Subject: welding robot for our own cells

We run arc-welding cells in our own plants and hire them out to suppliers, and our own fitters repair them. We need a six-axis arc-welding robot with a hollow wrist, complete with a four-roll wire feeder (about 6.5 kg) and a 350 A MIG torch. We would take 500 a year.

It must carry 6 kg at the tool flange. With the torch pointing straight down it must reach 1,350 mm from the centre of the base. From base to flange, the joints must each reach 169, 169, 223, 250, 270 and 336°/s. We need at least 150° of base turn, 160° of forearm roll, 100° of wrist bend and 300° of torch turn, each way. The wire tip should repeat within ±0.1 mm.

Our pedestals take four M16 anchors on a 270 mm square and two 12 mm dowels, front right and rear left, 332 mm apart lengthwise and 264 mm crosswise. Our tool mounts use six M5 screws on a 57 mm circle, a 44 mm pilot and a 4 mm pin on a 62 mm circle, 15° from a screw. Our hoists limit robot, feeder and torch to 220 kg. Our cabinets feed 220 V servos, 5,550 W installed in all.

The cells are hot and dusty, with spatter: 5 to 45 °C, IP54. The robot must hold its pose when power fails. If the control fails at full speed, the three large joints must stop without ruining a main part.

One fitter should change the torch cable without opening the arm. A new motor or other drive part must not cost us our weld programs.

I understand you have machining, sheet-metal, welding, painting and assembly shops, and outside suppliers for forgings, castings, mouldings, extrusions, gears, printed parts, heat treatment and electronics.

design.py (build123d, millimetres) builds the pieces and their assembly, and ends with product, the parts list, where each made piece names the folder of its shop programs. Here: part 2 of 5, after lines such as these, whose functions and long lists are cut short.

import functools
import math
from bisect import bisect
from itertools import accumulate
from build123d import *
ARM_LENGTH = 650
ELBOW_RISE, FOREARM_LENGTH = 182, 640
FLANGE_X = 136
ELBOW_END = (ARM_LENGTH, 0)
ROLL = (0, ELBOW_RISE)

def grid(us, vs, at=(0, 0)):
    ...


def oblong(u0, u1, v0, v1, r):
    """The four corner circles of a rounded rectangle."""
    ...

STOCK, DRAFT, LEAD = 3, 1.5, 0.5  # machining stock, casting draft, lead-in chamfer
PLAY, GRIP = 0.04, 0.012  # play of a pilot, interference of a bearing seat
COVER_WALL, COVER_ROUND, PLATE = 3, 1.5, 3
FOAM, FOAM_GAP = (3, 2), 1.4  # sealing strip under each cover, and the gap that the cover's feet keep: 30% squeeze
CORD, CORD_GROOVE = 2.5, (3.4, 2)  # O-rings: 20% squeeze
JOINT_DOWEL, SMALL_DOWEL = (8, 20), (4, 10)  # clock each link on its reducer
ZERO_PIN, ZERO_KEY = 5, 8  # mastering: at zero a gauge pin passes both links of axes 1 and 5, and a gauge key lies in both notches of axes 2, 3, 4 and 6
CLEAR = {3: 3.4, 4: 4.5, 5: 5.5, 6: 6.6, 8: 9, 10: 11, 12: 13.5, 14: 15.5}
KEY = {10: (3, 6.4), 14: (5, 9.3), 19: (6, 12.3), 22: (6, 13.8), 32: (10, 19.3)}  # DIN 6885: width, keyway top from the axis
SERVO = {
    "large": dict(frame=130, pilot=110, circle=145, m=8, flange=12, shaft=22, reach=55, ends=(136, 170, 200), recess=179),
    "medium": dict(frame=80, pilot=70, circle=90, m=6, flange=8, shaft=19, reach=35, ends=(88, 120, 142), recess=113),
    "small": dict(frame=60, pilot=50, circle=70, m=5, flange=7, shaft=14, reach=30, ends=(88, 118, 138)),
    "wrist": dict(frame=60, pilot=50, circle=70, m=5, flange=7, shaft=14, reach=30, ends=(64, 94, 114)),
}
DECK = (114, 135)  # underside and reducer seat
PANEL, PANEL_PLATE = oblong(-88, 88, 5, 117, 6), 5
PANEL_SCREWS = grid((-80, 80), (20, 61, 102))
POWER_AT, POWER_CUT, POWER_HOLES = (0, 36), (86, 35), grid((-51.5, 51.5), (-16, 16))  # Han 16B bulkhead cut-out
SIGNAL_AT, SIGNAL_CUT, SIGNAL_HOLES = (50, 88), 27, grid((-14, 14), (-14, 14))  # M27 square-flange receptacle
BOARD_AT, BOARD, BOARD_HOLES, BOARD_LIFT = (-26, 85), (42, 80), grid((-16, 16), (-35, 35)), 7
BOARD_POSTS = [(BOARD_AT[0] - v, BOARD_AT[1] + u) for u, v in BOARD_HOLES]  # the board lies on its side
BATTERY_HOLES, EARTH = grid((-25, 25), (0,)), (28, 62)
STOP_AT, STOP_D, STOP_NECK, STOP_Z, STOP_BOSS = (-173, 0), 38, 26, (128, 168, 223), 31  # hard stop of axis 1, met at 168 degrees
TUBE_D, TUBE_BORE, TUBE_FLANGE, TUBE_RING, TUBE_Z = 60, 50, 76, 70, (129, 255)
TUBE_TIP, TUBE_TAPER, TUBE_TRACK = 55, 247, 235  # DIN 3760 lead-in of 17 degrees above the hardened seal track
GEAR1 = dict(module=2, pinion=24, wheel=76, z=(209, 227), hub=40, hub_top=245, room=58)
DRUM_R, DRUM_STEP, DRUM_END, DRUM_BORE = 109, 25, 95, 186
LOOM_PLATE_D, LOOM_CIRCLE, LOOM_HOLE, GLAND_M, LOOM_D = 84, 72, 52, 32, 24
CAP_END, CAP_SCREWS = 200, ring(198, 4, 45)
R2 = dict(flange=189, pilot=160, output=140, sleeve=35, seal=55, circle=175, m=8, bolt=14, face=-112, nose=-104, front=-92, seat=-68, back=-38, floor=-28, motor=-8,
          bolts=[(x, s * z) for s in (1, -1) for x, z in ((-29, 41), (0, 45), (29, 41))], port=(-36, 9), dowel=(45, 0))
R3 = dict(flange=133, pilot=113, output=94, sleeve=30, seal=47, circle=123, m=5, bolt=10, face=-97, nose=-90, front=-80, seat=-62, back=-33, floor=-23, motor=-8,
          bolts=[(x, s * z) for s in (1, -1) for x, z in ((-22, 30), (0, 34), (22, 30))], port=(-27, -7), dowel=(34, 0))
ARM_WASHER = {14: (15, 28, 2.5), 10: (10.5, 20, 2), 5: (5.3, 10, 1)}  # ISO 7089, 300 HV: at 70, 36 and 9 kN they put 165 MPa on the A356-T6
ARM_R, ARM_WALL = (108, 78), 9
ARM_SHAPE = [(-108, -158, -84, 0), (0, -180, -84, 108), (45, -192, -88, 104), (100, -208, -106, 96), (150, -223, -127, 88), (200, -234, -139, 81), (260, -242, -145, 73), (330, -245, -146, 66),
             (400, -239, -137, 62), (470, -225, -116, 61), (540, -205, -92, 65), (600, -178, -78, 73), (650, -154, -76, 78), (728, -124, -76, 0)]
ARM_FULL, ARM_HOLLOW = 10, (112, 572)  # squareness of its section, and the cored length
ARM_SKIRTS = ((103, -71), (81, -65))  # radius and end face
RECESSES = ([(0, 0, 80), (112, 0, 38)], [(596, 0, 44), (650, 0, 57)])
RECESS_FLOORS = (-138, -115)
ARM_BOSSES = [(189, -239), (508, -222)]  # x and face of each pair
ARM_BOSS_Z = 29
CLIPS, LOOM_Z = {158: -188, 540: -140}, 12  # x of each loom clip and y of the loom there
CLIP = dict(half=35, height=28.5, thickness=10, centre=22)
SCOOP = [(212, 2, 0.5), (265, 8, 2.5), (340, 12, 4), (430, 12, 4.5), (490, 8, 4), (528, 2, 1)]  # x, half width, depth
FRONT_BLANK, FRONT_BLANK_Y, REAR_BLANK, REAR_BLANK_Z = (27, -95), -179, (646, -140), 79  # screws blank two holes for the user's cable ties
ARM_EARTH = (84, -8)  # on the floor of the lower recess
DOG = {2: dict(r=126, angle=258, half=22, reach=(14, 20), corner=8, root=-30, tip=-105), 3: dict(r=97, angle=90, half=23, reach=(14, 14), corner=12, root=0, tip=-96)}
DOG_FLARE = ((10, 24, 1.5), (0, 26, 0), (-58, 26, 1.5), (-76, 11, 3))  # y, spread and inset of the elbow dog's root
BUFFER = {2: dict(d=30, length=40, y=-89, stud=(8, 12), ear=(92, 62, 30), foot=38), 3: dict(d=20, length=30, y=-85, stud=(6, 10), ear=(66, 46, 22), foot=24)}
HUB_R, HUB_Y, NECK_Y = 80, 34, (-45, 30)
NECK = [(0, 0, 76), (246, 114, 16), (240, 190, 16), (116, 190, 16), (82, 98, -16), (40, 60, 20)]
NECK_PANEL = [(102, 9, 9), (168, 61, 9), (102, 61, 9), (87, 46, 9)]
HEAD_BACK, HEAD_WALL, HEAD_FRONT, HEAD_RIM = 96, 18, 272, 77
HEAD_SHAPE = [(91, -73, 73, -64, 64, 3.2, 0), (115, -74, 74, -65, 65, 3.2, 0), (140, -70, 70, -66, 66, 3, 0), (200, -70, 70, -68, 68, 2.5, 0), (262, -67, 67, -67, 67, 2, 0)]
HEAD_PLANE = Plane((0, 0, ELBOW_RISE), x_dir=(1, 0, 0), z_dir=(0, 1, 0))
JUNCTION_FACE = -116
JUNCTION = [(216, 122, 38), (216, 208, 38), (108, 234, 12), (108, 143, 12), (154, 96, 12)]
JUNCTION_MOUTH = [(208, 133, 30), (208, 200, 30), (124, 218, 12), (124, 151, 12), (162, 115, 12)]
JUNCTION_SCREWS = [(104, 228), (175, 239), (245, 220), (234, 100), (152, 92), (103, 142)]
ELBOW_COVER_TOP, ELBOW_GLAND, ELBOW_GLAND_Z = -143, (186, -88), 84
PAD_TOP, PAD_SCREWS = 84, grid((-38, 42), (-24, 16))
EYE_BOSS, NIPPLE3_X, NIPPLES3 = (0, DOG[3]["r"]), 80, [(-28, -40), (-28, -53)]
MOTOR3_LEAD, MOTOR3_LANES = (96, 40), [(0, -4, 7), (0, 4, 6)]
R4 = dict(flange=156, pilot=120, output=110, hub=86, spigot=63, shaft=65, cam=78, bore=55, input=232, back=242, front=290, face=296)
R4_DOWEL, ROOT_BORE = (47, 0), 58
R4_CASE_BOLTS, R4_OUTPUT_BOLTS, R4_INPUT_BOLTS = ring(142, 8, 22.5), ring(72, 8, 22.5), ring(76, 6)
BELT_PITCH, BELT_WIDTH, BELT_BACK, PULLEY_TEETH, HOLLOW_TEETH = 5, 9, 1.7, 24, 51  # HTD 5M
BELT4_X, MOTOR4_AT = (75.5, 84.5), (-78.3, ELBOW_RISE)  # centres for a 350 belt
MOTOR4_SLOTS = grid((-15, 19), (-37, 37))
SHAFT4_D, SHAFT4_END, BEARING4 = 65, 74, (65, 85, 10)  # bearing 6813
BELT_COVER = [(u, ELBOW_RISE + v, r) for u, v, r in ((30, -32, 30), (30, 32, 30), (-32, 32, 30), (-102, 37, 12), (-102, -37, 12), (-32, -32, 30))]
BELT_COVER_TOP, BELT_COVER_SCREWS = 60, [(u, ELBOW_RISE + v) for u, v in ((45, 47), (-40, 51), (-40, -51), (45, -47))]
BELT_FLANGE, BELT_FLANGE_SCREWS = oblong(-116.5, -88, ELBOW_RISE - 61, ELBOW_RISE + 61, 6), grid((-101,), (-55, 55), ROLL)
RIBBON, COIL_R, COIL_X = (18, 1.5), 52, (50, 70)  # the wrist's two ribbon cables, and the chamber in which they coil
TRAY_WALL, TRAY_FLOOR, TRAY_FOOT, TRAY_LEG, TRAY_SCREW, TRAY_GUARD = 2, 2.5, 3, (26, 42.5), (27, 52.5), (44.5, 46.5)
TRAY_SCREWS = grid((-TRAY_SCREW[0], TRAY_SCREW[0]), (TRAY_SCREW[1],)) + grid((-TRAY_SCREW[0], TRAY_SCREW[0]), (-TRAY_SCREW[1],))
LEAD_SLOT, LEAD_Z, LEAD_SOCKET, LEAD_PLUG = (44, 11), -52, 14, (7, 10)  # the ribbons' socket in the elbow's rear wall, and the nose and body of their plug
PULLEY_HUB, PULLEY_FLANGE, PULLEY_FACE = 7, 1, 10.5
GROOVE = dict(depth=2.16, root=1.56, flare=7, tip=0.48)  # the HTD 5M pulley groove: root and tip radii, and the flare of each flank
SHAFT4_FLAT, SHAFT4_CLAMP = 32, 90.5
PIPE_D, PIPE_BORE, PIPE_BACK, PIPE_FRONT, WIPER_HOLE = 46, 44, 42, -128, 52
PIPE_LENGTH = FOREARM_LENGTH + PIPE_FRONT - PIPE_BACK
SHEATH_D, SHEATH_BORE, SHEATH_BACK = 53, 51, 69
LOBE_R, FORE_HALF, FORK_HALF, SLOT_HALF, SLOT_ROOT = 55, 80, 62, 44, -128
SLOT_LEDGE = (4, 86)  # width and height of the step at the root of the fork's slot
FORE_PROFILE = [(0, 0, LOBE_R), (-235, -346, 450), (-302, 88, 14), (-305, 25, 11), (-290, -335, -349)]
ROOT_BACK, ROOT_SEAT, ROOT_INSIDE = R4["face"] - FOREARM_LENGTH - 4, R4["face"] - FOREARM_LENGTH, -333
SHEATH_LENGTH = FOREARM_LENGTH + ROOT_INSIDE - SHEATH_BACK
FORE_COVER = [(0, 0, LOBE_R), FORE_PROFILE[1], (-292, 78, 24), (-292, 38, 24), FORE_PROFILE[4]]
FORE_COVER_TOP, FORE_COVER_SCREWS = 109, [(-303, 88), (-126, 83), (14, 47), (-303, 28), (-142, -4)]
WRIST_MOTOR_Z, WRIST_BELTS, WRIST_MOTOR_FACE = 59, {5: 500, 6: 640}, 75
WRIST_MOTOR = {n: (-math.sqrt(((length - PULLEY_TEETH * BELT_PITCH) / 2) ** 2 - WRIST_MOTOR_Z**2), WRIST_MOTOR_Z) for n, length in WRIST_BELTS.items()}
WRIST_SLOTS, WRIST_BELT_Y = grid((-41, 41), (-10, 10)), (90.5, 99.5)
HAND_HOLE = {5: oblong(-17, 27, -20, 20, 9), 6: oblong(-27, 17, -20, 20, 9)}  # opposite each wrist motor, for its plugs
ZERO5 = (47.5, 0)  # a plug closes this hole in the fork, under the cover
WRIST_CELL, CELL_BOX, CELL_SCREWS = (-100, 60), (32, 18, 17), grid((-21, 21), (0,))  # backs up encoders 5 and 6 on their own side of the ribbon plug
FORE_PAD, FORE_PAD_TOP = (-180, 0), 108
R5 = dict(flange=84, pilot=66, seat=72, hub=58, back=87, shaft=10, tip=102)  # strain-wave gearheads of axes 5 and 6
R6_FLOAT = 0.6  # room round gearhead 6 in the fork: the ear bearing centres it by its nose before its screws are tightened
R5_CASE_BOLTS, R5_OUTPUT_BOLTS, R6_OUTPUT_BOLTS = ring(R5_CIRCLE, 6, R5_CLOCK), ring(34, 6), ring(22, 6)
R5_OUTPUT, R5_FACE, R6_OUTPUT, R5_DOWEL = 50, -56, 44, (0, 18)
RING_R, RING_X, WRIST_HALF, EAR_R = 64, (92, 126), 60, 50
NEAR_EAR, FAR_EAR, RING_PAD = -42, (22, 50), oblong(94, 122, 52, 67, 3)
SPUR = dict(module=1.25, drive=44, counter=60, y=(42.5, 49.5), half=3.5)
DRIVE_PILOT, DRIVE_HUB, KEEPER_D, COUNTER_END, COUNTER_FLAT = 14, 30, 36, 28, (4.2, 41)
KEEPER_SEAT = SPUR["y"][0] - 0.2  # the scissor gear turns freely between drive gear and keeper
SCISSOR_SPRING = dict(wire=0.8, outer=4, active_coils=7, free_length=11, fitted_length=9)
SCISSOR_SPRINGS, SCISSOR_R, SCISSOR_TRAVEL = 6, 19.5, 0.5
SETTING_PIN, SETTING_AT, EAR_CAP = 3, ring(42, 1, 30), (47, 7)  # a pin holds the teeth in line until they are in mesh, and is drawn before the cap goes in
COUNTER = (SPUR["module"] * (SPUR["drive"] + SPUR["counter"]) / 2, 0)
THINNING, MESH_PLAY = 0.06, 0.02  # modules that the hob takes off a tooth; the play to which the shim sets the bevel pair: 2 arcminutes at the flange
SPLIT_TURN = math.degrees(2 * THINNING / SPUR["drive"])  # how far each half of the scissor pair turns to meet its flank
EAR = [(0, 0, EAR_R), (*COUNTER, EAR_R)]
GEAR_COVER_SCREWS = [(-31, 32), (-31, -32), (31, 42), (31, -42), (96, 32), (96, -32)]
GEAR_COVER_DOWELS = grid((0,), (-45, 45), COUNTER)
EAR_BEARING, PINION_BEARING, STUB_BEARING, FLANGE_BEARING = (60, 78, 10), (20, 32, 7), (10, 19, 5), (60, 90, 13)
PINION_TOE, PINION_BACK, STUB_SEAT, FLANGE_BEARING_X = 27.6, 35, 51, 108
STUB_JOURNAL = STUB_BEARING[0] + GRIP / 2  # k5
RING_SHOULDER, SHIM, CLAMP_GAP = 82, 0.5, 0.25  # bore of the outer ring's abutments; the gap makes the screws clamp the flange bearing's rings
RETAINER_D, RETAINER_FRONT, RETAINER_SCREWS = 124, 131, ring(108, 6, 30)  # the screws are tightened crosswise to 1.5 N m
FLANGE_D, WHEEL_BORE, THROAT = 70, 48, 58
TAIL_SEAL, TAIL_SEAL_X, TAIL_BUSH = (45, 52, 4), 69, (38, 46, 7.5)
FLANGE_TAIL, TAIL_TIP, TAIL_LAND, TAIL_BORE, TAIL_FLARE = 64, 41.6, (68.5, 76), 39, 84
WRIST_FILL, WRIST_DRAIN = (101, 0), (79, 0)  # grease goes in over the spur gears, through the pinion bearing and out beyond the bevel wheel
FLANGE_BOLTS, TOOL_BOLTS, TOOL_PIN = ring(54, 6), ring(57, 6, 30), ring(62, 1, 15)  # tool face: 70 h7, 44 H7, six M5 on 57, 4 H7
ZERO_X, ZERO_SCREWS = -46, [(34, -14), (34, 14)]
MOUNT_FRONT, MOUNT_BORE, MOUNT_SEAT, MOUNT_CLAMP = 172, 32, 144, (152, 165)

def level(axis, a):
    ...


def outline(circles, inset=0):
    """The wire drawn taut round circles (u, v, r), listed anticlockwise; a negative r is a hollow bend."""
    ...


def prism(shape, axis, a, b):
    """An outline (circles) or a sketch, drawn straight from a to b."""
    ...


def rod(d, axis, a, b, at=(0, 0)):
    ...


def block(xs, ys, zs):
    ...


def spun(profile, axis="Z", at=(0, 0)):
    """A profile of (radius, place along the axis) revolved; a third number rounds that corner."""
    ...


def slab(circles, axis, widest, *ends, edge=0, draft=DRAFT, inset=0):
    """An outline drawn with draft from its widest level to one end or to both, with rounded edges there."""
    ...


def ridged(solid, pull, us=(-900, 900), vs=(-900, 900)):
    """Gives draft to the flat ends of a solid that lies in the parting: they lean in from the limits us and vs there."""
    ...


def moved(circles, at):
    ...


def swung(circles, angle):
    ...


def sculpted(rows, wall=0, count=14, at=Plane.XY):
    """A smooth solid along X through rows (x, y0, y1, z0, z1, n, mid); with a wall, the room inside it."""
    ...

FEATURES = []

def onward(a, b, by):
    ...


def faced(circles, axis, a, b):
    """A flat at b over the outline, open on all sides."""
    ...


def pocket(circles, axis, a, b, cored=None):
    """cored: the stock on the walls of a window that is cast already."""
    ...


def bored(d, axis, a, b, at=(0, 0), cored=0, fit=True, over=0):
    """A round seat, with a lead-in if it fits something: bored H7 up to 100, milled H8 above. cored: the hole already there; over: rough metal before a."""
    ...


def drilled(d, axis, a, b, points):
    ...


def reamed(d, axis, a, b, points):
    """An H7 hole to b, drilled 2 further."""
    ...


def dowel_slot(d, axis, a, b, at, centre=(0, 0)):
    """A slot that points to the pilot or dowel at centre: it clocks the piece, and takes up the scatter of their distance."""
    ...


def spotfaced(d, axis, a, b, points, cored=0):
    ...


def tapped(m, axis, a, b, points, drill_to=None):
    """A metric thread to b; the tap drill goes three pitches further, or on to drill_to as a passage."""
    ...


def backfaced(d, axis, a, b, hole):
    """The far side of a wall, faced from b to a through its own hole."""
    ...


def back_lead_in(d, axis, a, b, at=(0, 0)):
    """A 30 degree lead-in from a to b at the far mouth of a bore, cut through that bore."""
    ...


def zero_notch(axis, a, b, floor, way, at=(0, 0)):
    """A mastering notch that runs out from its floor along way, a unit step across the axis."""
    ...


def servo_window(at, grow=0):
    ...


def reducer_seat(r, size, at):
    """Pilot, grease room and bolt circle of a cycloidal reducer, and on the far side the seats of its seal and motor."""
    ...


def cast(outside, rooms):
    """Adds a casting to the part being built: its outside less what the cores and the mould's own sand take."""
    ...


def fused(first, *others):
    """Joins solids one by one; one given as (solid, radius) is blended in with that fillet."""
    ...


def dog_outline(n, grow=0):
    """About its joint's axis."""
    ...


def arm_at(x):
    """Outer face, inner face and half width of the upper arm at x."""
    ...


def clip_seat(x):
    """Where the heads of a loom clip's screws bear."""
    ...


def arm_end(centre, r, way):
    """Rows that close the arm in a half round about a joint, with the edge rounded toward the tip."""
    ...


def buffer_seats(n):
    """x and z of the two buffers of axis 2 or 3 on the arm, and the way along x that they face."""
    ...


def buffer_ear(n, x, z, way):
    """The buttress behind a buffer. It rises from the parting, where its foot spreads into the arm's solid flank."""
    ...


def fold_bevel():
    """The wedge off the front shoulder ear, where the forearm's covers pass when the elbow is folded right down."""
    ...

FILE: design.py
@functools.cache
def arm_casting():
    """Outside and cores; it parts on z = 0."""
    middle = [(x, outer, inner, -half, half, ARM_FULL, 0) for x, outer, inner, half in ARM_SHAPE[1:-1]]
    skin = sculpted(arm_end(0, ARM_R[0], -1) + middle + arm_end(ARM_LENGTH, ARM_R[1], 1), count=44)
    skirts = [ridged(spun([(0, face + 8), (r, face + 8), (r, face - 42, 4), (0, face - 42)], "Y", at), "Z", vs=(-900, face + STOCK + 2)) for (r, face), at in zip(ARM_SKIRTS, ((0, 0), ELBOW_END))]
    bosses = [slab([(x, z, 16)], "Y", face + 18, face - 2, draft=3) for x, face in ARM_BOSSES for z in (-ARM_BOSS_Z, ARM_BOSS_Z)]
    xs = (ARM_HOLLOW[0], *(r[0] for r in ARM_SHAPE if ARM_HOLLOW[0] + 20 < r[0] < ARM_HOLLOW[1] - 20), ARM_HOLLOW[1])
    hollow = sculpted([(x, outer, inner, -half, half, 5, 0) for x, (outer, inner, half) in zip(xs, map(arm_at, xs))], ARM_WALL, count=18)
    for x, y in CLIPS.items():  # posts for the loom clips
        hollow = hollow.cut(*(slab([(x, z, 8)], "Y", clip_seat(x) - 10, y - CLIP["centre"]) for z in (-ARM_BOSS_Z, ARM_BOSS_Z)))
    recesses = [slab(circles, "Y", -250, floor - 2, edge=6, draft=1, inset=-1) for circles, floor in zip(RECESSES, RECESS_FLOORS)]
    scoop = sculpted([(x, arm_at(x)[0] - 3 * deep - 2, arm_at(x)[0] + deep, -half - 1, half + 1, 2, 0) for x, half, deep in SCOOP])
    seats = [slab([(*at, r["output"] / 2 - 4)], "Y", face + STOCK + 3, r["face"] + STOCK, edge=3, draft=2) for r, at, (_, face) in zip((R2, R3), ((0, 0), ELBOW_END), ARM_SKIRTS)]
    ears = [buffer_ear(n, *seat) for n in BUFFER for seat in buffer_seats(n)]
    blank = slab([(*REAR_BLANK, 5)], "Z", REAR_BLANK_Z - 8, REAR_BLANK_Z, draft=5)
    return fused(skin, *((boss, 2) for boss in bosses), *skirts, *ears, blank).cut(fold_bevel()), [hollow, *recesses, scoop, *seats]


def make_upper_arm():
    with BuildPart() as arm:
        cast(*arm_casting())
        for r, at, (radius, face), floor in zip((R2, R3), ((0, 0), ELBOW_END), ARM_SKIRTS, RECESS_FLOORS):
            bolts, port = moved(r["bolts"], at), moved([r["port"]], at)
            spotfaced(2 * radius + 4, "Y", face + STOCK + 2, face, [at], cored=r["output"] - 12)
            bored(r["flange"] + 4, "Y", face, r["nose"] - 1, at, cored=r["output"] - 16, fit=False)
            bored(r["output"], "Y", r["nose"] - 1, r["face"], at)
            drilled(CLEAR[r["bolt"]], "Y", r["face"], floor - 3, bolts)
            spotfaced(ARM_WASHER[r["bolt"]][1] + 3, "Y", floor - 2, floor, bolts)
            dowel_slot(JOINT_DOWEL[0], "Y", r["face"], r["face"] - JOINT_DOWEL[1] / 2 - 1, *moved([r["dowel"]], at), at)
            spotfaced(16, "Y", floor - 2, floor, port)
            tapped(8, "Y", floor, floor + 13, port, drill_to=r["face"] + 1)
        for at, (radius, face), way in zip(((0, 0), ELBOW_END), ARM_SKIRTS, (1, -1)):
            zero_notch("Y", face, face - 6, radius - 10, (way, 0), at)
        for n, buffer in BUFFER.items():
            half = buffer["d"] / 2
            for x, z, way in buffer_seats(n):
                pocket(moved(oblong(-5, 5, -half - 5.2, half + 5.2, 4.2), (x + 5 * way, z + math.copysign(1, z))), "Y", buffer["y"] + half + 1.5, buffer["y"] - half - 1.5)
                tapped(buffer["stud"][0], "X", x, x - way * (buffer["stud"][1] + 2), [(buffer["y"], z)])
        spotfaced(28, "Y", RECESS_FLOORS[0] - 2, RECESS_FLOORS[0], [ARM_EARTH])
        tapped(4, "Y", RECESS_FLOORS[0], RECESS_FLOORS[0] + 10, [ARM_EARTH])
        spotfaced(8, "Y", FRONT_BLANK_Y - 6, FRONT_BLANK_Y, [FRONT_BLANK])
        tapped(4, "Y", FRONT_BLANK_Y, FRONT_BLANK_Y + 10, [FRONT_BLANK])
        tapped(4, "Z", REAR_BLANK_Z, REAR_BLANK_Z - 10, [REAR_BLANK])
        for x, face in ARM_BOSSES:
            spotfaced(36, "Y", face - 2, face, grid((x,), (-ARM_BOSS_Z, ARM_BOSS_Z)))
            tapped(6, "Y", face, face + 24, grid((x,), (-ARM_BOSS_Z, ARM_BOSS_Z)))
        for x, y in CLIPS.items():
            spotfaced(10, "Y", clip_seat(x) - 6, clip_seat(x), grid((x,), (-ARM_BOSS_Z, ARM_BOSS_Z)))
            drilled(CLEAR[4], "Y", clip_seat(x), y - CLIP["centre"] + 1, grid((x,), (-ARM_BOSS_Z, ARM_BOSS_Z)))
    return arm.part


# ================================================================ elbow
def lead_slot(grow=0):
    """The outline of the ribbons' socket, about axis 4."""
    long, wide = LEAD_SLOT
    return oblong(-long / 2 - grow, long / 2 + grow, LEAD_Z - wide / 2 - grow, LEAD_Z + wide / 2 + grow, 4.2 + grow)


@functools.cache
def elbow_casting():
    """Outside and cores; it parts on y = 0."""
    near = R3["seat"] - STOCK
    hub = spun([(0, near), (HUB_R - 1, near), (HUB_R + 1, 0), (HUB_R, HUB_Y, 5), (0, HUB_Y)], "Y")
    rim = spun([(0, HEAD_FRONT - 24), (66, HEAD_FRONT - 21), (HEAD_RIM, HEAD_FRONT - 15, 3), (HEAD_RIM, HEAD_FRONT + 8), (0, HEAD_FRONT + 8)], "X", ROLL)
    head, rim = (ridged(s, "Y", us=(HEAD_BACK - 4, HEAD_FRONT + 5)) for s in (sculpted(HEAD_SHAPE, count=10, at=HEAD_PLANE), rim))
    junction = slab(JUNCTION, "Y", 0, JUNCTION_FACE - STOCK, inset=-5)
    pad = slab(oblong(-54, 58, 48, PAD_TOP + STOCK, 6), "Y", 0, -38, 28, edge=3)
    eye = slab(dog_outline(3), "Y", 0, DOG[3]["tip"] - 2, 12)
    flare = Solid.make_loft([level("Y", y) * outline([(wide, 90, 7), (9, 99, 9), (-9, 99, 9), (-wide, 90, 7)], inset) for y, wide, inset in DOG_FLARE], ruled=True)
    gusset = slab([(14, 94, 12), (-14, 94, 12), (-38, 62, 5), (38, 62, 5)], "Y", 0, near + STOCK + 1, 10)
    nipple_lug = slab(oblong(35, NIPPLE3_X + STOCK, -66, -26, 6), "Y", 0, -40, 6, edge=3)
    land = ridged(prism([(u, v, r + 0.6) for u, v, r in BELT_COVER], "X", HEAD_BACK - 8, HEAD_BACK + 18), "Y", us=(HEAD_BACK - 5.5, HEAD_BACK + 14))  # for the belt cover's seal
    lug = slab(oblong(HEAD_BACK - 5.4, HEAD_BACK + 22, ELBOW_RISE - 63.5, ELBOW_RISE - 36, 5), "Y", 0, BELT_FLANGE_SCREWS[0][0] - 8, edge=2)
    neck = slab(NECK, "Y", 0, *NECK_Y, edge=9).cut(slab(NECK_PANEL, "Y", NECK_Y[0] - 1, NECK_Y[0] + 2.5, edge=3, draft=45))
    outside = fused(neck, (hub, 6), head, (rim, 3), junction, land, lug, (pad, 4), gusset, flare, eye, (nipple_lug, 3))
    head_room = spun([(0, HEAD_BACK - 30), (37, HEAD_BACK - 30), (37, HEAD_BACK + 16, 3), (58, HEAD_BACK + 18, 6), (61, 205, 20), (56, 236), (56, HEAD_FRONT + 30), (0, HEAD_FRONT + 30)], "X", ROLL)
    junction_room = slab(JUNCTION_MOUTH, "Y", JUNCTION_FACE - 28, -20, edge=6, draft=1, inset=-0.5)
    motor_window = prism(servo_window(MOTOR4_AT, -STOCK), "X", HEAD_BACK - 30, HEAD_BACK + HEAD_WALL + 2)
    motor_room = prism(servo_window(MOTOR4_AT, 2), "X", HEAD_BACK + HEAD_WALL, 240)
    neck_room = slab([(104, 8, 12), (214, 100, 14), (200, 140, 12), (143, 140, 12), (98, 48, 12)], "Y", 0, NECK_Y[0] + 8, NECK_Y[1] - 8, edge=6)
    reducer_room = slab([(0, 0, R3["pilot"] / 2 - 4)], "Y", near - 1, R3["floor"] - STOCK, edge=4, draft=2)
    motor3_room = slab([(0, 0, 62)], "Y", HUB_Y + 1, R3["motor"] + STOCK, edge=4, draft=2)
    return outside, [head_room, junction_room, motor_window, motor_room, neck_room, reducer_room, motor3_room]


def make_elbow_housing():
    with BuildPart() as elbow:
        cast(*elbow_casting())
        spotfaced(2 * HUB_R + 4, "Y", R3["seat"] - STOCK, R3["seat"], [(0, 0)], cored=R3["pilot"] - 12)
        spotfaced(2 * DOG[3]["half"] + 2, "Y", DOG[3]["tip"] - 2, DOG[3]["tip"], [EYE_BOSS])
        zero_notch("Y", R3["seat"], R3["seat"] + 6, HUB_R - 9, (0, -1))
        zero_notch("Y", HEAD_RIM, HEAD_RIM - 3, HEAD_FRONT - 10, (1, 0), (0, ELBOW_RISE))
        reducer_seat(R3, "medium", (0, 0))
        faced(oblong(88, 262, 76, 254, 5), "Y", JUNCTION_FACE - STOCK, JUNCTION_FACE)
        tapped(4, "Y", JUNCTION_FACE, JUNCTION_FACE + 11, JUNCTION_SCREWS)
        tapped(8, "Y", DOG[3]["tip"], DOG[3]["tip"] + 14, [EYE_BOSS])
        drilled(20, "Y", NECK_Y[1], NECK_Y[1] - 10, [MOTOR3_LEAD])
        faced([(*ROLL, HEAD_RIM + 2)], "X", HEAD_FRONT + 5, HEAD_FRONT)
        bored(R4["pilot"], "X", HEAD_FRONT, R4["back"] - 1, ROLL, cored=108)
        tapped(5, "X", HEAD_FRONT, HEAD_FRONT - 10, moved(R4_CASE_BOLTS, ROLL))
        spotfaced(14, "X", NIPPLE3_X + STOCK, NIPPLE3_X, NIPPLES3)
        for y, z in NIPPLES3:
            tapped(6, "X", NIPPLE3_X, NIPPLE3_X - 9, [(y, z)], drill_to=round(math.sqrt(R3["pilot"] ** 2 / 4 - z**2)) - 2)
        pocket(oblong(-128, 76, ELBOW_RISE - 65, ELBOW_RISE + 86, 11), "X", HEAD_BACK - 5.5, HEAD_BACK)
        pocket(servo_window(MOTOR4_AT), "X", HEAD_BACK, HEAD_BACK + HEAD_WALL + 2, cored=STOCK)
        bored(BEARING4[1], "X", HEAD_BACK, HEAD_BACK + HEAD_WALL, ROLL, cored=70)
        back_lead_in(BEARING4[1], "X", HEAD_BACK + HEAD_WALL - 3, HEAD_BACK + HEAD_WALL, ROLL)  # the bearing comes from the front, on its shaft
        tapped(4, "X", HEAD_BACK, HEAD_BACK + 10, moved(MOTOR4_SLOTS, MOTOR4_AT) + BELT_COVER_SCREWS + BELT_FLANGE_SCREWS)
        pocket(moved(lead_slot(), ROLL), "X", HEAD_BACK, HEAD_BACK + 24)
        tapped(3, "X", HEAD_BACK, HEAD_BACK + 9, moved(TRAY_SCREWS, ROLL))
        pocket(oblong(-42, 42, -40, 24, 11), "Z", EYE_BOSS[1] + DOG[3]["reach"][1], PAD_TOP + STOCK)
        pocket(oblong(-66, 70, -40, 42, 11), "Z", PAD_TOP + 4, PAD_TOP)
        tapped(8, "Z", PAD_TOP, PAD_TOP - 16, PAD_SCREWS)
        spotfaced(48, "Z", ELBOW_GLAND_Z - 5, ELBOW_GLAND_Z, [ELBOW_GLAND])
        tapped(GLAND_M, "Z", ELBOW_GLAND_Z, ELBOW_GLAND_Z + 14, [ELBOW_GLAND], drill_to=ELBOW_GLAND_Z + 28)
    return elbow.part


# ================================================================ forearm
def wrist_plate_outline(grow=0):
    """The plate of a wrist motor: a square with an ear at each end."""
    return [(43, -11, 6 + grow), (43, 11, 6 + grow), (22, 22, 8 + grow), (-22, 22, 8 + grow), (-43, 11, 6 + grow), (-43, -11, 6 + grow), (-22, -22, 8 + grow), (22, -22, 8 + grow)]


@functools.cache
def forearm_casting():
    """Outside and cores; it parts on y = 0."""
    side = FORE_HALF + 2
    cone = ridged(spun([(0, ROOT_BACK - 8), (69, ROOT_BACK - 8), (69, -327, 3), (63, -324, 3), (53, -245, 300), (49, -172), (48.5, SLOT_ROOT + 4), (0, SLOT_ROOT + 6)], "X"), "Y", us=(ROOT_BACK - 5, 0))
    pad = slab(oblong(FORE_PAD[0] - 11, FORE_PAD[0] + 11, 92, FORE_PAD_TOP + 2, 4), "Y", 0, -26, 26, edge=3)
    outside = fused(slab(FORE_PROFILE, "Y", 0, -side, side, edge=3, draft=1, inset=-1.5), (cone, 4), (pad, 2))
    root, wide = SLOT_ROOT + 8, FORK_HALF
    slot = prism([(90, 8 - wide, 8), (90, wide - 8, 8), (-70, wide - 30, 30), (-108, SLOT_HALF + 14, -14), (root, SLOT_HALF - 8, 8), (root, 8 - SLOT_HALF, 8), (-108, -SLOT_HALF - 14, -14), (-70, 30 - wide, 30)], "Z", -75, 120)
    bore = spun([(0, ROOT_BACK - 30), (25, ROOT_BACK - 30), (25, ROOT_INSIDE + 2), (44, ROOT_INSIDE + 2), (55, -318, 6), (47, -245), (43, -190), (43, SLOT_ROOT + 10), (0, SLOT_ROOT + 10)], "X")
    chamber = slab([(-144, 32, 8), (-144, 82, 8), (-205, 68, 30), (-300, 88, 8), (-300, 32, 8)], "Y", 0, -65, 65, edge=5, draft=0.5)
    windows = [prism(servo_window(WRIST_MOTOR[n], -STOCK), "Y", way * 50, way * (side + 25)) for n, way in ((5, -1), (6, 1))]
    step = prism(oblong(SLOT_ROOT - SLOT_LEDGE[0], root, SLOT_LEDGE[1], 120, 2.5), "Y", 6 - SLOT_HALF, SLOT_HALF - 6)
    return outside, [slot, step, bore, chamber, *windows]


def make_forearm():
    with BuildPart() as forearm:
        cast(*forearm_casting())
        for n, way in ((5, -1), (6, 1)):
            side, seat, plate = way * FORE_HALF, way * R5["seat"], way * WRIST_MOTOR_FACE
            faced(oblong(-322, 60, -60, 110, 5), "Y", side + 2 * way, side)
            bored(R5["flange"] + 1, "Y", side, seat, fit=False)
            bored(R5["pilot"] + R6_FLOAT * (n == 6), "Y", seat, way * (FORK_HALF - 1))
            tapped(4, "Y", seat, way * (FORK_HALF - 2), R5_CASE_BOLTS)
            pocket(moved(wrist_plate_outline(2), WRIST_MOTOR[n]), "Y", side, plate)
            pocket(servo_window(WRIST_MOTOR[n]), "Y", side, way * (FORK_HALF - 3), cored=STOCK)
            tapped(4, "Y", plate, plate - way * 12, moved(WRIST_SLOTS, WRIST_MOTOR[n]))
            tapped(4, "Y", side, side - way * 10, FORE_COVER_SCREWS)
        for n, way in ((5, 1), (6, -1)):
            pocket(moved(HAND_HOLE[n], WRIST_MOTOR[n]), "Y", way * FORE_HALF, way * FORK_HALF)
        reamed(ZERO_PIN, "Y", -FORE_HALF, 1 - FORK_HALF, [ZERO5])
        tapped(6, "Y", -FORE_HALF, 8 - FORE_HALF, [ZERO5])
        tapped(3, "Y", FORE_HALF, FORE_HALF - 7, moved(CELL_SCREWS, WRIST_CELL))
        zero_notch("Y", 69, 66, -ROOT_BACK - 10, (-1, 0))
        faced([(0, 0, 72)], "X", ROOT_BACK - 5, ROOT_BACK)
        bored(R4["output"], "X", ROOT_BACK, ROOT_SEAT, cored=46)
        bored(ROOT_BORE, "X", ROOT_SEAT, ROOT_INSIDE + 3, cored=46)
        dowel_slot(SMALL_DOWEL[0], "X", ROOT_SEAT, ROOT_SEAT + SMALL_DOWEL[1] / 2 + 0.5, R4_DOWEL)
        backfaced(85, "X", ROOT_INSIDE, ROOT_INSIDE + 4, ROOT_BORE)
        drilled(CLEAR[6], "X", ROOT_SEAT, ROOT_INSIDE + 1, R4_OUTPUT_BOLTS)
        faced(oblong(FORE_PAD[0] - 14, FORE_PAD[0] + 14, -30, 30, 3), "Z", FORE_PAD_TOP + 2, FORE_PAD_TOP)
        tapped(5, "Z", FORE_PAD_TOP, FORE_PAD_TOP - 6, grid((0,), (-16, 16), FORE_PAD))
    return forearm.part


# ================================================================ wrist body
@functools.cache
def wrist_casting():
    """Outside and core; it parts on y = 0."""
    back, front = RING_X
    housing = ridged(spun([(0, THROAT - 2), (33, THROAT), (44, 68, 10), (RING_R, back + 4, 16), (RING_R, front + 8), (0, front + 8)], "X"), "Y", us=(0, front + 4))
    near_ear = slab([(0, 0, 42), (100, -30, 12), (100, 30, 12)], "Y", 0, -WRIST_HALF - 2, edge=3)
    far_ear = slab(EAR, "Y", 0, FAR_EAR[1] + 2, inset=-1.5)
    gap = prism(oblong(-80, THROAT - 1, NEAR_EAR, FAR_EAR[0], 12), "Z", -70, 70)
    bore = spun([(0, 40), (21, 40), (21, 84, 3), (32, 86, 3), (32, FLANGE_BEARING_X + 3), (41, FLANGE_BEARING_X + 4), (41, front + 28), (0, front + 28)], "X")
    return fused(housing, far_ear, (near_ear, 5), slab(RING_PAD, "Y", 0, -20, 20, edge=2)), [gap, bore]

def make_wrist_body():
    front, lid, floor = RING_X[1], FAR_EAR[1], PINION_BACK + PINION_BEARING[2]
    tip = lambda teeth: SPUR["module"] * (teeth + 2) / 2 + 1.25
    with BuildPart() as wrist:
        cast(*wrist_casting())
        faced([(0, 0, RING_R + 2)], "X", front + 4, front)
        bored(FLANGE_BEARING[1], "X", front, FLANGE_BEARING_X, cored=60)
        bored(RING_SHOULDER, "X", FLANGE_BEARING_X, FLANGE_BEARING_X - 1.5, cored=60, fit=False)
        bored(70, "X", FLANGE_BEARING_X - 1.5, TAIL_SEAL_X + TAIL_SEAL[2], cored=38, fit=False)
        bored(TAIL_SEAL[1], "X", TAIL_SEAL_X + TAIL_SEAL[2], TAIL_SEAL_X, cored=38)
        bored(TAIL_BUSH[1], "X", TAIL_SEAL_X, THROAT - 2, cored=38)
        zero_notch("X", front, front - 6, RING_R - 6, (1, 0))
        tapped(4, "X", front, front - 10, RETAINER_SCREWS)
        pocket([(0, 0, EAR_R + 4), (*COUNTER, EAR_R + 1)], "Y", RING_R + 1, lid)
        spotfaced(70, "Y", lid, lid - 1, [(0, 0)])
        bored(2 * tip(SPUR["drive"]), "Y", lid - 1, floor - 5, fit=False)
        bored(2 * tip(SPUR["counter"]), "Y", lid, floor - 0.5, COUNTER, fit=False)
        bored(EAR_CAP[0], "Y", floor - 5, FAR_EAR[0] - 1)
        back_lead_in(EAR_CAP[0], "Y", FAR_EAR[0] + 1.5, FAR_EAR[0] - 1.5)
        bored(PINION_BEARING[1], "Y", floor - 0.5, PINION_BACK, COUNTER)
        bored(30.2, "Y", PINION_BACK, PINION_TOE - 0.4, COUNTER, fit=False)
        spotfaced(45, "Y", NEAR_EAR, NEAR_EAR - 2, [(0, 0)])
        tapped(4, "Y", lid, lid - 9, GEAR_COVER_SCREWS)
        reamed(4, "Y", lid, lid - 6, GEAR_COVER_DOWELS)
        pocket([(0, 0, 46), (100, -34, 13), (100, 34, 13)], "Y", -RING_R - 1, -WRIST_HALF)
        bored(R5_OUTPUT, "Y", -WRIST_HALF, R5_FACE)
        drilled(CLEAR[5], "Y", R5_FACE, NEAR_EAR - 1, R5_OUTPUT_BOLTS)
        dowel_slot(SMALL_DOWEL[0], "Y", R5_FACE, R5_FACE + SMALL_DOWEL[1] / 2 + 0.5, R5_DOWEL)
        reamed(ZERO_PIN, "Y", -WRIST_HALF, 8 - WRIST_HALF, [ZERO5])
        tapped(6, "Y", -WRIST_HALF, 9 - WRIST_HALF, [WRIST_DRAIN], drill_to=-33)
        faced(oblong(FAR_EAR[0] - 2, lid + 2, -26, 26, 2), "X", -EAR_R - 2, ZERO_X)
        tapped(4, "X", ZERO_X, ZERO_X + 8, ZERO_SCREWS)
    return wrist.part


# ================================================================ moulded covers
# Each gives (outside, inside, holes). It stands on flanged steel sleeves, which take the screws' load, with its rim on the foam strip.
COVER_SEAT, COVER_FOOT, COVER_SLEEVE = 4, 3.6, 5.8


def sleeve_holes(axis, face, way, screws):
    return [rod(COVER_SLEEVE - 0.04, axis, face - way, face + way * (COVER_SEAT + 1), p) for p in screws]


def notched(skin, room, axis, face, top, screws):
    """Sinks a pocket for each screw head into a cover, with a boss round it inside."""
    way = onward(face, top, 1)
    pockets = [slab([(*p, 5.4)], axis, top + way, face + way * COVER_SEAT, draft=1) for p in screws]
    bosses = [slab([(*p, 8.4)], axis, top + way, face - 2 * way, draft=1) for p in screws]
    return skin.cut(*pockets), room.cut(*bosses), sleeve_holes(axis, face, way, screws)


@functools.cache
def forearm_cover_form(way):
    rim, top = way * (FORE_HALF + FOAM_GAP), way * FORE_COVER_TOP
    skin = slab(FORE_COVER, "Y", rim, top, edge=13, draft=19)
    room = slab(FORE_COVER, "Y", rim - way, top - way * COVER_WALL, edge=10, draft=19, inset=COVER_WALL - 0.2)
    return notched(skin, room, "Y", way * FORE_HALF, top, FORE_COVER_SCREWS)


@functools.cache
def belt_cover_form():
    skin = slab(BELT_COVER, "X", HEAD_BACK - FOAM_GAP, BELT_COVER_TOP, edge=7, draft=3)
    room = slab(BELT_COVER, "X", HEAD_BACK, BELT_COVER_TOP + COVER_WALL, edge=4, draft=3, inset=COVER_WALL)
    dome, (top, floor) = [(*ROLL, COIL_R + TRAY_WALL + 1)], COIL_X  # over the coil tray
    skin = fused(skin, (slab(dome, "X", floor - 2, top - COVER_WALL, edge=COVER_ROUND + COVER_WALL, inset=-COVER_WALL), COVER_ROUND))
    skin, room, holes = notched(skin, room, "X", HEAD_BACK, BELT_COVER_TOP, BELT_COVER_SCREWS)
    skin = fused(skin, (slab(BELT_FLANGE, "X", HEAD_BACK - FOAM_GAP, HEAD_BACK - COVER_SEAT, edge=1, draft=3), COVER_ROUND))
    holes += sleeve_holes("X", HEAD_BACK, -1, BELT_FLANGE_SCREWS)
    room = room.fuse(slab(dome, "X", floor - 2, top, edge=COVER_ROUND))
    return skin, room, [*holes, rod(WIPER_HOLE, "X", top - COVER_WALL - 1, top + 1, ROLL)]


@functools.cache
def elbow_cover_form():
    rim = JUNCTION_FACE - FOAM_GAP
    skin = fused(slab(JUNCTION, "Y", rim, JUNCTION_FACE - COVER_SEAT, edge=1.5, draft=2), (slab(JUNCTION_MOUTH, "Y", rim - 1, ELBOW_COVER_TOP, edge=7, draft=9, inset=-2.5), COVER_ROUND))
    room = fused(prism(JUNCTION, "Y", rim, rim + 2), (slab(JUNCTION_MOUTH, "Y", rim + 1, ELBOW_COVER_TOP + COVER_WALL, edge=4, draft=9), COVER_ROUND))
    return skin, room, sleeve_holes("Y", JUNCTION_FACE, -1, JUNCTION_SCREWS)


@functools.cache
def motor_cap_form():
    r, w, rim, seat = DRUM_BORE / 2 + 1, COVER_WALL, DRUM_END + FOAM_GAP, DRUM_END + COVER_SEAT
    skin = spun([(0, rim), (DRUM_R - 5, rim), (DRUM_R - 5.2, seat, 1), (r, seat, COVER_ROUND), (r - 2, CAP_END, 14), (0, CAP_END)], "Y")
    room = spun([(0, DRUM_END), (r, DRUM_END), (r, rim), (r - w, rim, COVER_ROUND), (r - 2 - w, CAP_END - w, 11), (0, CAP_END - w)], "Y")
    return skin, room, sleeve_holes("Y", DRUM_END, 1, CAP_SCREWS)


def shelled(skin, room, holes):
    with BuildPart() as cover:
        add(skin)
        add(room, mode=Mode.SUBTRACT)
        add(holes, mode=Mode.SUBTRACT)
    return cover.part


def make_right_forearm_cover():
    return shelled(*forearm_cover_form(-1))


def make_left_forearm_cover():
    return shelled(*forearm_cover_form(1))  # the mirror of the right one


def make_belt_cover():
    return shelled(*belt_cover_form())


def make_elbow_cover():
    return shelled(*elbow_cover_form())


def make_motor_cap():
    return shelled(*motor_cap_form())


# ================================================================ turned pieces
def broken(chain, way):
    """A turned contour with each outer corner chamfered; way is 1 outside and -1 in a bore."""
    ends = [(chain[0][0] - way * 9, chain[0][1]), *chain, (chain[-1][0] - way * 9, chain[-1][1])]
    out = []
    for p, q, r in zip(ends, ends[1:], ends[2:]):
        into, on = Vector(q) - Vector(p), Vector(r) - Vector(q)
        size = min(LEAD, into.length / 4, on.length / 4)
        corners = [Vector(q) - into.normalized() * size, Vector(q) + on.normalized() * size] if into.cross(on).Z * way > 0 else [Vector(q)]
        out += [(c.X, c.Y) for c in corners]
    return out


def steps(start, *lengths):
    """A stepped contour from (diameter, where it ends) pairs."""
    zs = [start, *(z for _, z in lengths)]
    return [(d / 2, z) for (d, end), begin in zip(lengths, zs) for z in (begin, end)]


def turned(outer, inner=()):
    """Adds a body of revolution about z to the part being built."""
    outer, inner = broken(outer, 1), broken(inner, -1) if inner else []
    FEATURES.append(dict(kind="turn", outer=outer, inner=inner))
    with BuildSketch(Plane.XZ) as half:
        Polygon(*outer, *(inner[::-1] or [(0, outer[-1][1]), (0, outer[0][1])]), align=None)
    revolve(half.sketch, Axis.Z)


def flank(module, teeth, backlash, count=5):
    """(radius, half angle) up one involute flank, 20 degree pressure angle."""
    pitch, pressure = module * teeth / 2, math.radians(20)
    base, root, tip = pitch * math.cos(pressure), pitch - 1.25 * module, pitch + module
    involute = lambda r: math.tan(t := math.acos(min(base / r, 1))) - t
    half = lambda r: (math.pi * module / 2 - backlash) / (2 * pitch) + involute(pitch) - involute(r)
    low = max(base, root + 0.3 * module)
    return [(root, half(low) + 0.22 * module / root), *((r := low + (tip - low) * k / (count - 1), half(r)) for k in range(count))]


def gear_sketch(module, teeth, backlash):
    """A spur gear with one tooth on +x; the tips are flat, with their corners on the rim of the blank."""
    side, edges = flank(module, teeth, backlash), []
    at = lambda r, t: Vector(r * math.cos(t), r * math.sin(t))
    for k in range(teeth):
        t, then = math.tau * k / teeth, math.tau * (k + 1) / teeth
        up, down = [at(r, t - h) for r, h in side], [at(r, t + h) for r, h in side[::-1]]
        edges += [Edge.make_line(*up[:2]), Edge.make_three_point_arc(*up[1::2]), Edge.make_line(up[-1], down[0]), Edge.make_three_point_arc(*down[:5:2]), Edge.make_line(*down[-2:]),
                  Edge.make_line(down[-1], at(side[0][0], then - side[0][1]))]
    return Face(Wire(edges))


def hobbed(module, teeth, a, b):
    backlash = THINNING * module
    FEATURES.append(dict(kind="hob", module=module, teeth=teeth, a=a, b=b, backlash=backlash))
    add(rod(module * (teeth + 4), "Z", a, b).cut(prism(gear_sketch(module, teeth, backlash), "Z", a - 1, b + 1)), mode=Mode.SUBTRACT, clean=False)


def keyway(d, a, b):
    width, top = KEY[d]
    FEATURES.append(dict(kind="keyway", w=width, to=top, a=a, b=b))
    add(block((0, top), (-width / 2, width / 2), (a, b)), mode=Mode.SUBTRACT)


def tip_radius(teeth):
    """Of an HTD 5M pulley."""
    return teeth * BELT_PITCH / math.tau - 0.57


def grooved(teeth, a, b):
    """The HTD 5M grooves of a pulley, open at a; the lands stand a little outside the blank."""
    root, tip, flare = GROOVE["root"], GROOVE["tip"], math.radians(GROOVE["flare"])
    inner, crest = tip_radius(teeth) - GROOVE["depth"] + root, tip_radius(teeth) - tip + 0.02
    half = flare + math.asin((root + tip - inner * math.sin(flare)) / crest)
    groove = [(crest * math.cos(half), -crest * math.sin(half), tip), (inner, 0, -root), (crest * math.cos(half), crest * math.sin(half), tip)]
    circles = [c for k in range(teeth) for c in swung(groove, 360 * (k + 0.5) / teeth)]
    FEATURES.append(dict(kind="grooves", axis="Z", a=a, b=b, teeth=teeth, inner=inner, half=half, circles=circles))
    mouth, way = a - onward(a, b, 0.5), onward(a, b, 1)
    add(rod(2 * crest + 4, "Z", mouth, b).cut(prism(circles, "Z", mouth - way, b + way)), mode=Mode.SUBTRACT, clean=False)


def make_guide_tube():
    with BuildPart() as tube:
        outside = steps(TUBE_Z[0], (TUBE_FLANGE - PLAY, DECK[1] - CORD_GROOVE[1]), (TUBE_RING, DECK[1]), (TUBE_D, TUBE_TAPER))
        turned([*outside, (TUBE_TIP / 2, TUBE_Z[1])], steps(TUBE_Z[0], (TUBE_BORE, TUBE_Z[1])))
    return tube.part


def make_stop_post():
    """Sunk in the base, it takes the turret's lug squarely. At full speed its neck bends some 10 mm at 29 kN, and it is then renewed."""
    foot, neck, top = STOP_Z
    with BuildPart() as post:
        turned(steps(foot, (STOP_D - PLAY, neck), (STOP_NECK, top)))
    return post.part


def make_turret_pinion():
    g, bore = GEAR1, SERVO["large"]["shaft"]
    face, length = g["z"][1] - g["z"][0], g["hub_top"] - g["z"][0]
    with BuildPart() as pinion:
        turned(steps(0, (g["module"] * (g["pinion"] + 2), face), (g["hub"], length)), steps(0, (bore, length)))
        hobbed(g["module"], g["pinion"], 0, face)
        keyway(bore, 0, length)
        tapped(6, "X", g["hub"] / 2, KEY[bore][1] - 2, [(0, (face + length) / 2)])
    return pinion.part


def make_roll_shaft():
    """Carries the belt's drive from the rear of the elbow head to reducer 4, whose input locates it by a spigot; its rear bearing floats."""
    shoulder, flange = HEAD_BACK + BEARING4[2], R4["input"]
    with BuildPart() as shaft:
        turned(steps(SHAFT4_END, (SHAFT4_D - 2 * PLAY, HEAD_BACK), (SHAFT4_D + GRIP, shoulder), (68, flange - 5), (R4["hub"], flange), (R4["spigot"] - PLAY / 2, flange + 3)), steps(SHAFT4_END, (SHEATH_D + 4, flange + 3)))
        drilled(CLEAR[4], "Z", flange, flange - 6, R4_INPUT_BOLTS)
        for way in (1, -1):
            pocket(oblong(-10, 10, SHAFT4_CLAMP - 3, SHAFT4_CLAMP + 3, 2.5), "X", way * SHAFT4_D / 2, way * SHAFT4_FLAT)
    return shaft.part


def make_hollow_pulley():
    teeth_end = BELT4_X[1] + 0.5
    with BuildPart() as pulley:
        turned(steps(teeth_end - PULLEY_FACE, (2 * tip_radius(HOLLOW_TEETH), teeth_end), (86, teeth_end + PULLEY_FLANGE), (80, HEAD_BACK - 1.5), (71, HEAD_BACK)), steps(teeth_end - PULLEY_FACE, (SHAFT4_D, HEAD_BACK)))
        grooved(HOLLOW_TEETH, teeth_end - PULLEY_FACE, teeth_end)
        for way in (1, -1):
            tapped(4, "X", way * 40, way * 30, [(0, SHAFT4_CLAMP)])
    return pulley.part


def make_motor_pulley():
    bore, teeth_start = SERVO["small"]["shaft"], PULLEY_HUB + PULLEY_FLANGE
    end = teeth_start + PULLEY_FACE
    with BuildPart() as pulley:
        turned(steps(0, (30, PULLEY_HUB), (42, teeth_start), (2 * tip_radius(PULLEY_TEETH), end)), steps(0, (bore, end)))
        grooved(PULLEY_TEETH, end, teeth_start)
        keyway(bore, 0, end)
        tapped(4, "X", 15, 5.4, [(0, PULLEY_HUB / 2)])
    return pulley.part


def make_gearhead_pulley():
    end = PULLEY_FACE + 3 * PULLEY_FLANGE
    with BuildPart() as pulley:
        turned(steps(0, (2 * tip_radius(PULLEY_TEETH), PULLEY_FACE), (42, end)), steps(0, (R5["shaft"], end)))
        grooved(PULLEY_TEETH, 0, PULLEY_FACE)
        keyway(R5["shaft"], 0, end)
        tapped(4, "X", tip_radius(PULLEY_TEETH), 3.4, [(0, 5)])
    return pulley.part


def spring_pockets(face, way):
    """Half of each spring's room, in the face where drive gear (1) and scissor gear (-1) meet; the spring bears on one end."""
    half, corner = SCISSOR_SPRING["outer"] / 2 + 0.05, 1.05
    reach = SCISSOR_SPRING["fitted_length"] / 2 - SCISSOR_R * math.radians(SPLIT_TURN)
    room = oblong(SCISSOR_R - half - corner, SCISSOR_R + half + corner, *sorted((way * reach, -way * (reach + SCISSOR_TRAVEL))), corner)
    for k in range(SCISSOR_SPRINGS):
        pocket(swung(room, 360 * k / SCISSOR_SPRINGS), "Z", face, face + way * half)


def make_drive_gear():
    """Screwed to the output of gearhead 6; its hub carries the scissor gear."""
    b = SPUR["y"][1]
    a = b - SPUR["half"]
    with BuildPart() as gear:
        turned(steps(KEEPER_SEAT, (DRIVE_HUB - PLAY, a), (SPUR["module"] * (SPUR["drive"] + 2), b)), steps(KEEPER_SEAT, (DRIVE_PILOT, b)))
        drilled(CLEAR[4], "Z", KEEPER_SEAT, b + 1, R6_OUTPUT_BOLTS)
        spring_pockets(a, 1)
        drilled(SETTING_PIN, "Z", a, b + 1, SETTING_AT)
        hobbed(SPUR["module"], SPUR["drive"], a, b)
    return gear.part


def make_scissor_gear():
    """The sprung half of the drive gear, which takes the play out of the spur mesh."""
    a = SPUR["y"][0]
    b = a + SPUR["half"]
    with BuildPart() as gear:
        turned(steps(a, (SPUR["module"] * (SPUR["drive"] + 2), b)), steps(a, (DRIVE_HUB, b)))
        spring_pockets(b, -1)
        drilled(SETTING_PIN, "Z", b, a - 1, SETTING_AT)
        hobbed(SPUR["module"], SPUR["drive"], a, b)
    return gear.part


def make_scissor_spring():
    s = SCISSOR_SPRING
    return make_sleeve(s["outer"] - 2 * s["wire"], s["outer"], s["fitted_length"])


def make_counter_gear():
    """One with its shaft, which carries the bevel pinion."""
    a, b = SPUR["y"]
    d = STUB_BEARING[0]
    with BuildPart() as gear:
        turned(steps(COUNTER_END, (d, PINION_BACK + PINION_BEARING[2]), (23, a), (SPUR["module"] * (SPUR["counter"] + 2), b), (12.5, STUB_SEAT), (STUB_JOURNAL, STUB_SEAT + STUB_BEARING[2])))
        pocket(oblong(COUNTER_FLAT[0], 13, -7, 7, 3.5), "Z", COUNTER_END, COUNTER_FLAT[1])
        hobbed(SPUR["module"], SPUR["counter"], a, b)
    return gear.part


def make_tool_flange():
    """Each seal land has a taper that leads the lip onto it."""
    shoulder = FLANGE_BEARING_X + FLANGE_BEARING[2]
    with BuildPart() as flange:
        tail = [(TAIL_TIP / 2, FLANGE_TAIL), *steps(TAIL_LAND[0], (TAIL_SEAL[0], TAIL_LAND[1]), (WHEEL_BORE - PLAY, FLANGE_BEARING_X + CLAMP_GAP), (FLANGE_BEARING[0], shoulder))]
        turned([*tail, (FLANGE_D / 2 - 1, shoulder), *steps(shoulder + 2, (FLANGE_D, FLANGE_X))], [*steps(FLANGE_TAIL, (TAIL_BORE, TAIL_LAND[1])), *steps(TAIL_FLARE, (PIPE_BORE, FLANGE_X))])
        spotfaced(6, "Z", FLANGE_X, FLANGE_X - 4, FLANGE_BOLTS)
        drilled(CLEAR[3], "Z", FLANGE_X - 4, FLANGE_BEARING_X - 1, FLANGE_BOLTS)
        tapped(5, "Z", FLANGE_X, FLANGE_X - 10, TOOL_BOLTS)
        reamed(4, "Z", FLANGE_X, FLANGE_X - 6, TOOL_PIN)
        zero_notch("Z", FLANGE_X, FLANGE_X - 4, FLANGE_D / 2 - 3.5, (1, 0))
    return flange.part


def make_bearing_retainer():
    nose = FLANGE_BEARING_X + FLANGE_BEARING[2]
    with BuildPart() as retainer:
        turned(steps(nose, (FLANGE_BEARING[1] - 2 * PLAY, RING_X[1] + CLAMP_GAP), (RETAINER_D, RETAINER_FRONT)), steps(nose, (RING_SHOULDER, RETAINER_FRONT - 8), (85, RETAINER_FRONT)))
        drilled(CLEAR[4], "Z", RETAINER_FRONT, RING_X[1] - 1, RETAINER_SCREWS)
    return retainer.part


def make_torch_mount():
    """A key clocks the torch; two screws in line bear on the flat of its steel shank and seat it against the bore."""
    with BuildPart() as mount:
        turned(steps(FLANGE_X - 4, (PIPE_BORE - PLAY, FLANGE_X), (FLANGE_D, MOUNT_FRONT)), steps(FLANGE_X - 4, (MOUNT_BORE, MOUNT_FRONT)))
        spotfaced(10, "Z", MOUNT_FRONT, MOUNT_SEAT, TOOL_BOLTS)
        drilled(CLEAR[5], "Z", MOUNT_SEAT, FLANGE_X - 1, TOOL_BOLTS)
        drilled(4.1, "Z", FLANGE_X, FLANGE_X + 5, TOOL_PIN)
        keyway(MOUNT_BORE, FLANGE_X - 4, MOUNT_FRONT)
        tapped(6, "X", -FLANGE_D / 2, -13, grid((0,), MOUNT_CLAMP))
    return mount.part


def make_guide_pipe():
    """Insulates the torch cable from the wrist wiring, through axis 4 and the forearm. It draws out to the rear, so that the ribbons pass the sheath with their plugs on."""
    return make_sleeve(PIPE_BORE, PIPE_D, PIPE_LENGTH)


def make_cable_sheath():
    """Keeps the wrist wiring from the roll shaft, which spins round it. The pipe flange holds its front, the coil tray its rear."""
    return make_sleeve(SHEATH_BORE, SHEATH_D, SHEATH_LENGTH)


def make_pipe_flange():
    """Centres the cable sheath in the forearm's root."""
    with BuildPart() as flange:
        turned(steps(-10, (ROOT_BORE - PLAY, 0), (83, PLATE)), steps(-10, (SHEATH_D + 2 * PLAY, 0), (SHEATH_BORE, PLATE)))
        drilled(CLEAR[6], "Z", PLATE, -1, R4_OUTPUT_BOLTS)
    return flange.part


# ================================================================ printed pieces
def tray_half(way):
    """Adds the upper (1) or lower (-1) half of the chamber that walls the wrist's ribbons off from belt and pulley; it stands on two feet, which are screwed down outside it."""
    (top, floor), outside = COIL_X, COIL_R + TRAY_WALL
    add(rod(2 * outside, "Z", top + 1, floor + TRAY_FLOOR))
    holes(2 * COIL_R, top, floor, [(0, 0)])
    holes(SHEATH_D + 0.5, floor, floor + TRAY_FLOOR, [(0, 0)])
    split(bisect_by=Plane((0, 0.15 * way, 0), z_dir=(0, way, 0)))
    for side in (1, -1):
        leg, screw = ((side * u, way * v) for u, v in (TRAY_LEG, TRAY_SCREW))
        add([rod(8, "Z", floor + 1, HEAD_BACK, leg), prism([(*leg, 3.8), (*screw, 3.8)], "Z", HEAD_BACK - TRAY_FOOT, HEAD_BACK)])
        holes(CLEAR[3], HEAD_BACK - TRAY_FOOT, HEAD_BACK, [screw])


def make_upper_coil_tray():
    with BuildPart() as tray:
        tray_half(1)
    return tray.part


def make_lower_coil_tray():
    """The ribbons come in by an open notch, behind a guard."""
    (top, floor), (inner, outer), half = COIL_X, TRAY_GUARD, RIBBON[0] / 2 + 2
    with BuildPart() as tray:
        tray_half(-1)
        add(make_sleeve(2 * inner, 2 * outer, HEAD_BACK - floor - 2).moved(Pos(0, 0, floor + 1)) & block((-TRAY_LEG[0] - 1, TRAY_LEG[0] + 1), (-outer - 1, 0), (floor, HEAD_BACK)))
        add(block((-half, half), (-outer - 0.5, -COIL_R - 2 * TRAY_WALL), (top, floor + TRAY_FLOOR)), mode=Mode.SUBTRACT)
    return tray.part


def make_coil_hub():
    """Half of the drum on the guide pipe: the ribbons are anchored in the gaps between the halves, whose tongues centre the pipe in the sheath."""
    top, end, half = COIL_X[0] + 1, SHEATH_BACK + 12, RIBBON[0] / 2 + 0.5
    with BuildPart() as hub:
        revolved(steps(top, (SHEATH_D, SHEATH_BACK), (SHEATH_BORE - 0.3, end)), steps(top, (PIPE_D + 2 * PLAY, end)))
        split(bisect_by=Plane.XZ.offset(half))
    return hub.part


# ================================================================ plates
def plate(circles, thickness, holes=(), cutouts=()):
    """Adds a flat plate to the part being built. holes: (diameter, points); cutouts: outlines."""
    with BuildSketch() as flat:
        add(Face(outline(circles)))
        for d, points in holes:
            with Locations(*points):
                Circle(d / 2, mode=Mode.SUBTRACT)
        for cutout in cutouts:
            add(Face(outline(cutout)), mode=Mode.SUBTRACT)
    FEATURES.append(dict(kind="plate", flat=flat.sketch.face(), thickness=thickness))
    extrude(flat.sketch, amount=thickness, dir=(0, 0, 1))


def tension_slots(points):
    return [[(u - 2, v, CLEAR[4] / 2), (u + 2, v, CLEAR[4] / 2)] for u, v in points]


def make_connector_panel():
    w, h = POWER_CUT
    with BuildPart() as panel:
        plate(PANEL, PANEL_PLATE, [(CLEAR[5], PANEL_SCREWS), (10, [BOARD_AT]), (SIGNAL_CUT, [SIGNAL_AT])], [moved(oblong(-w / 2, w / 2, -h / 2, h / 2, 2), POWER_AT)])
        tapped(4, "Z", 0, PANEL_PLATE + 2, moved(POWER_HOLES, POWER_AT) + moved(BATTERY_HOLES, BOARD_AT) + [EARTH])
        tapped(3, "Z", 0, PANEL_PLATE + 2, moved(SIGNAL_HOLES, SIGNAL_AT))
        drilled(4.2, "Z", 0, PANEL_PLATE + 1, BOARD_POSTS)
    return panel.part
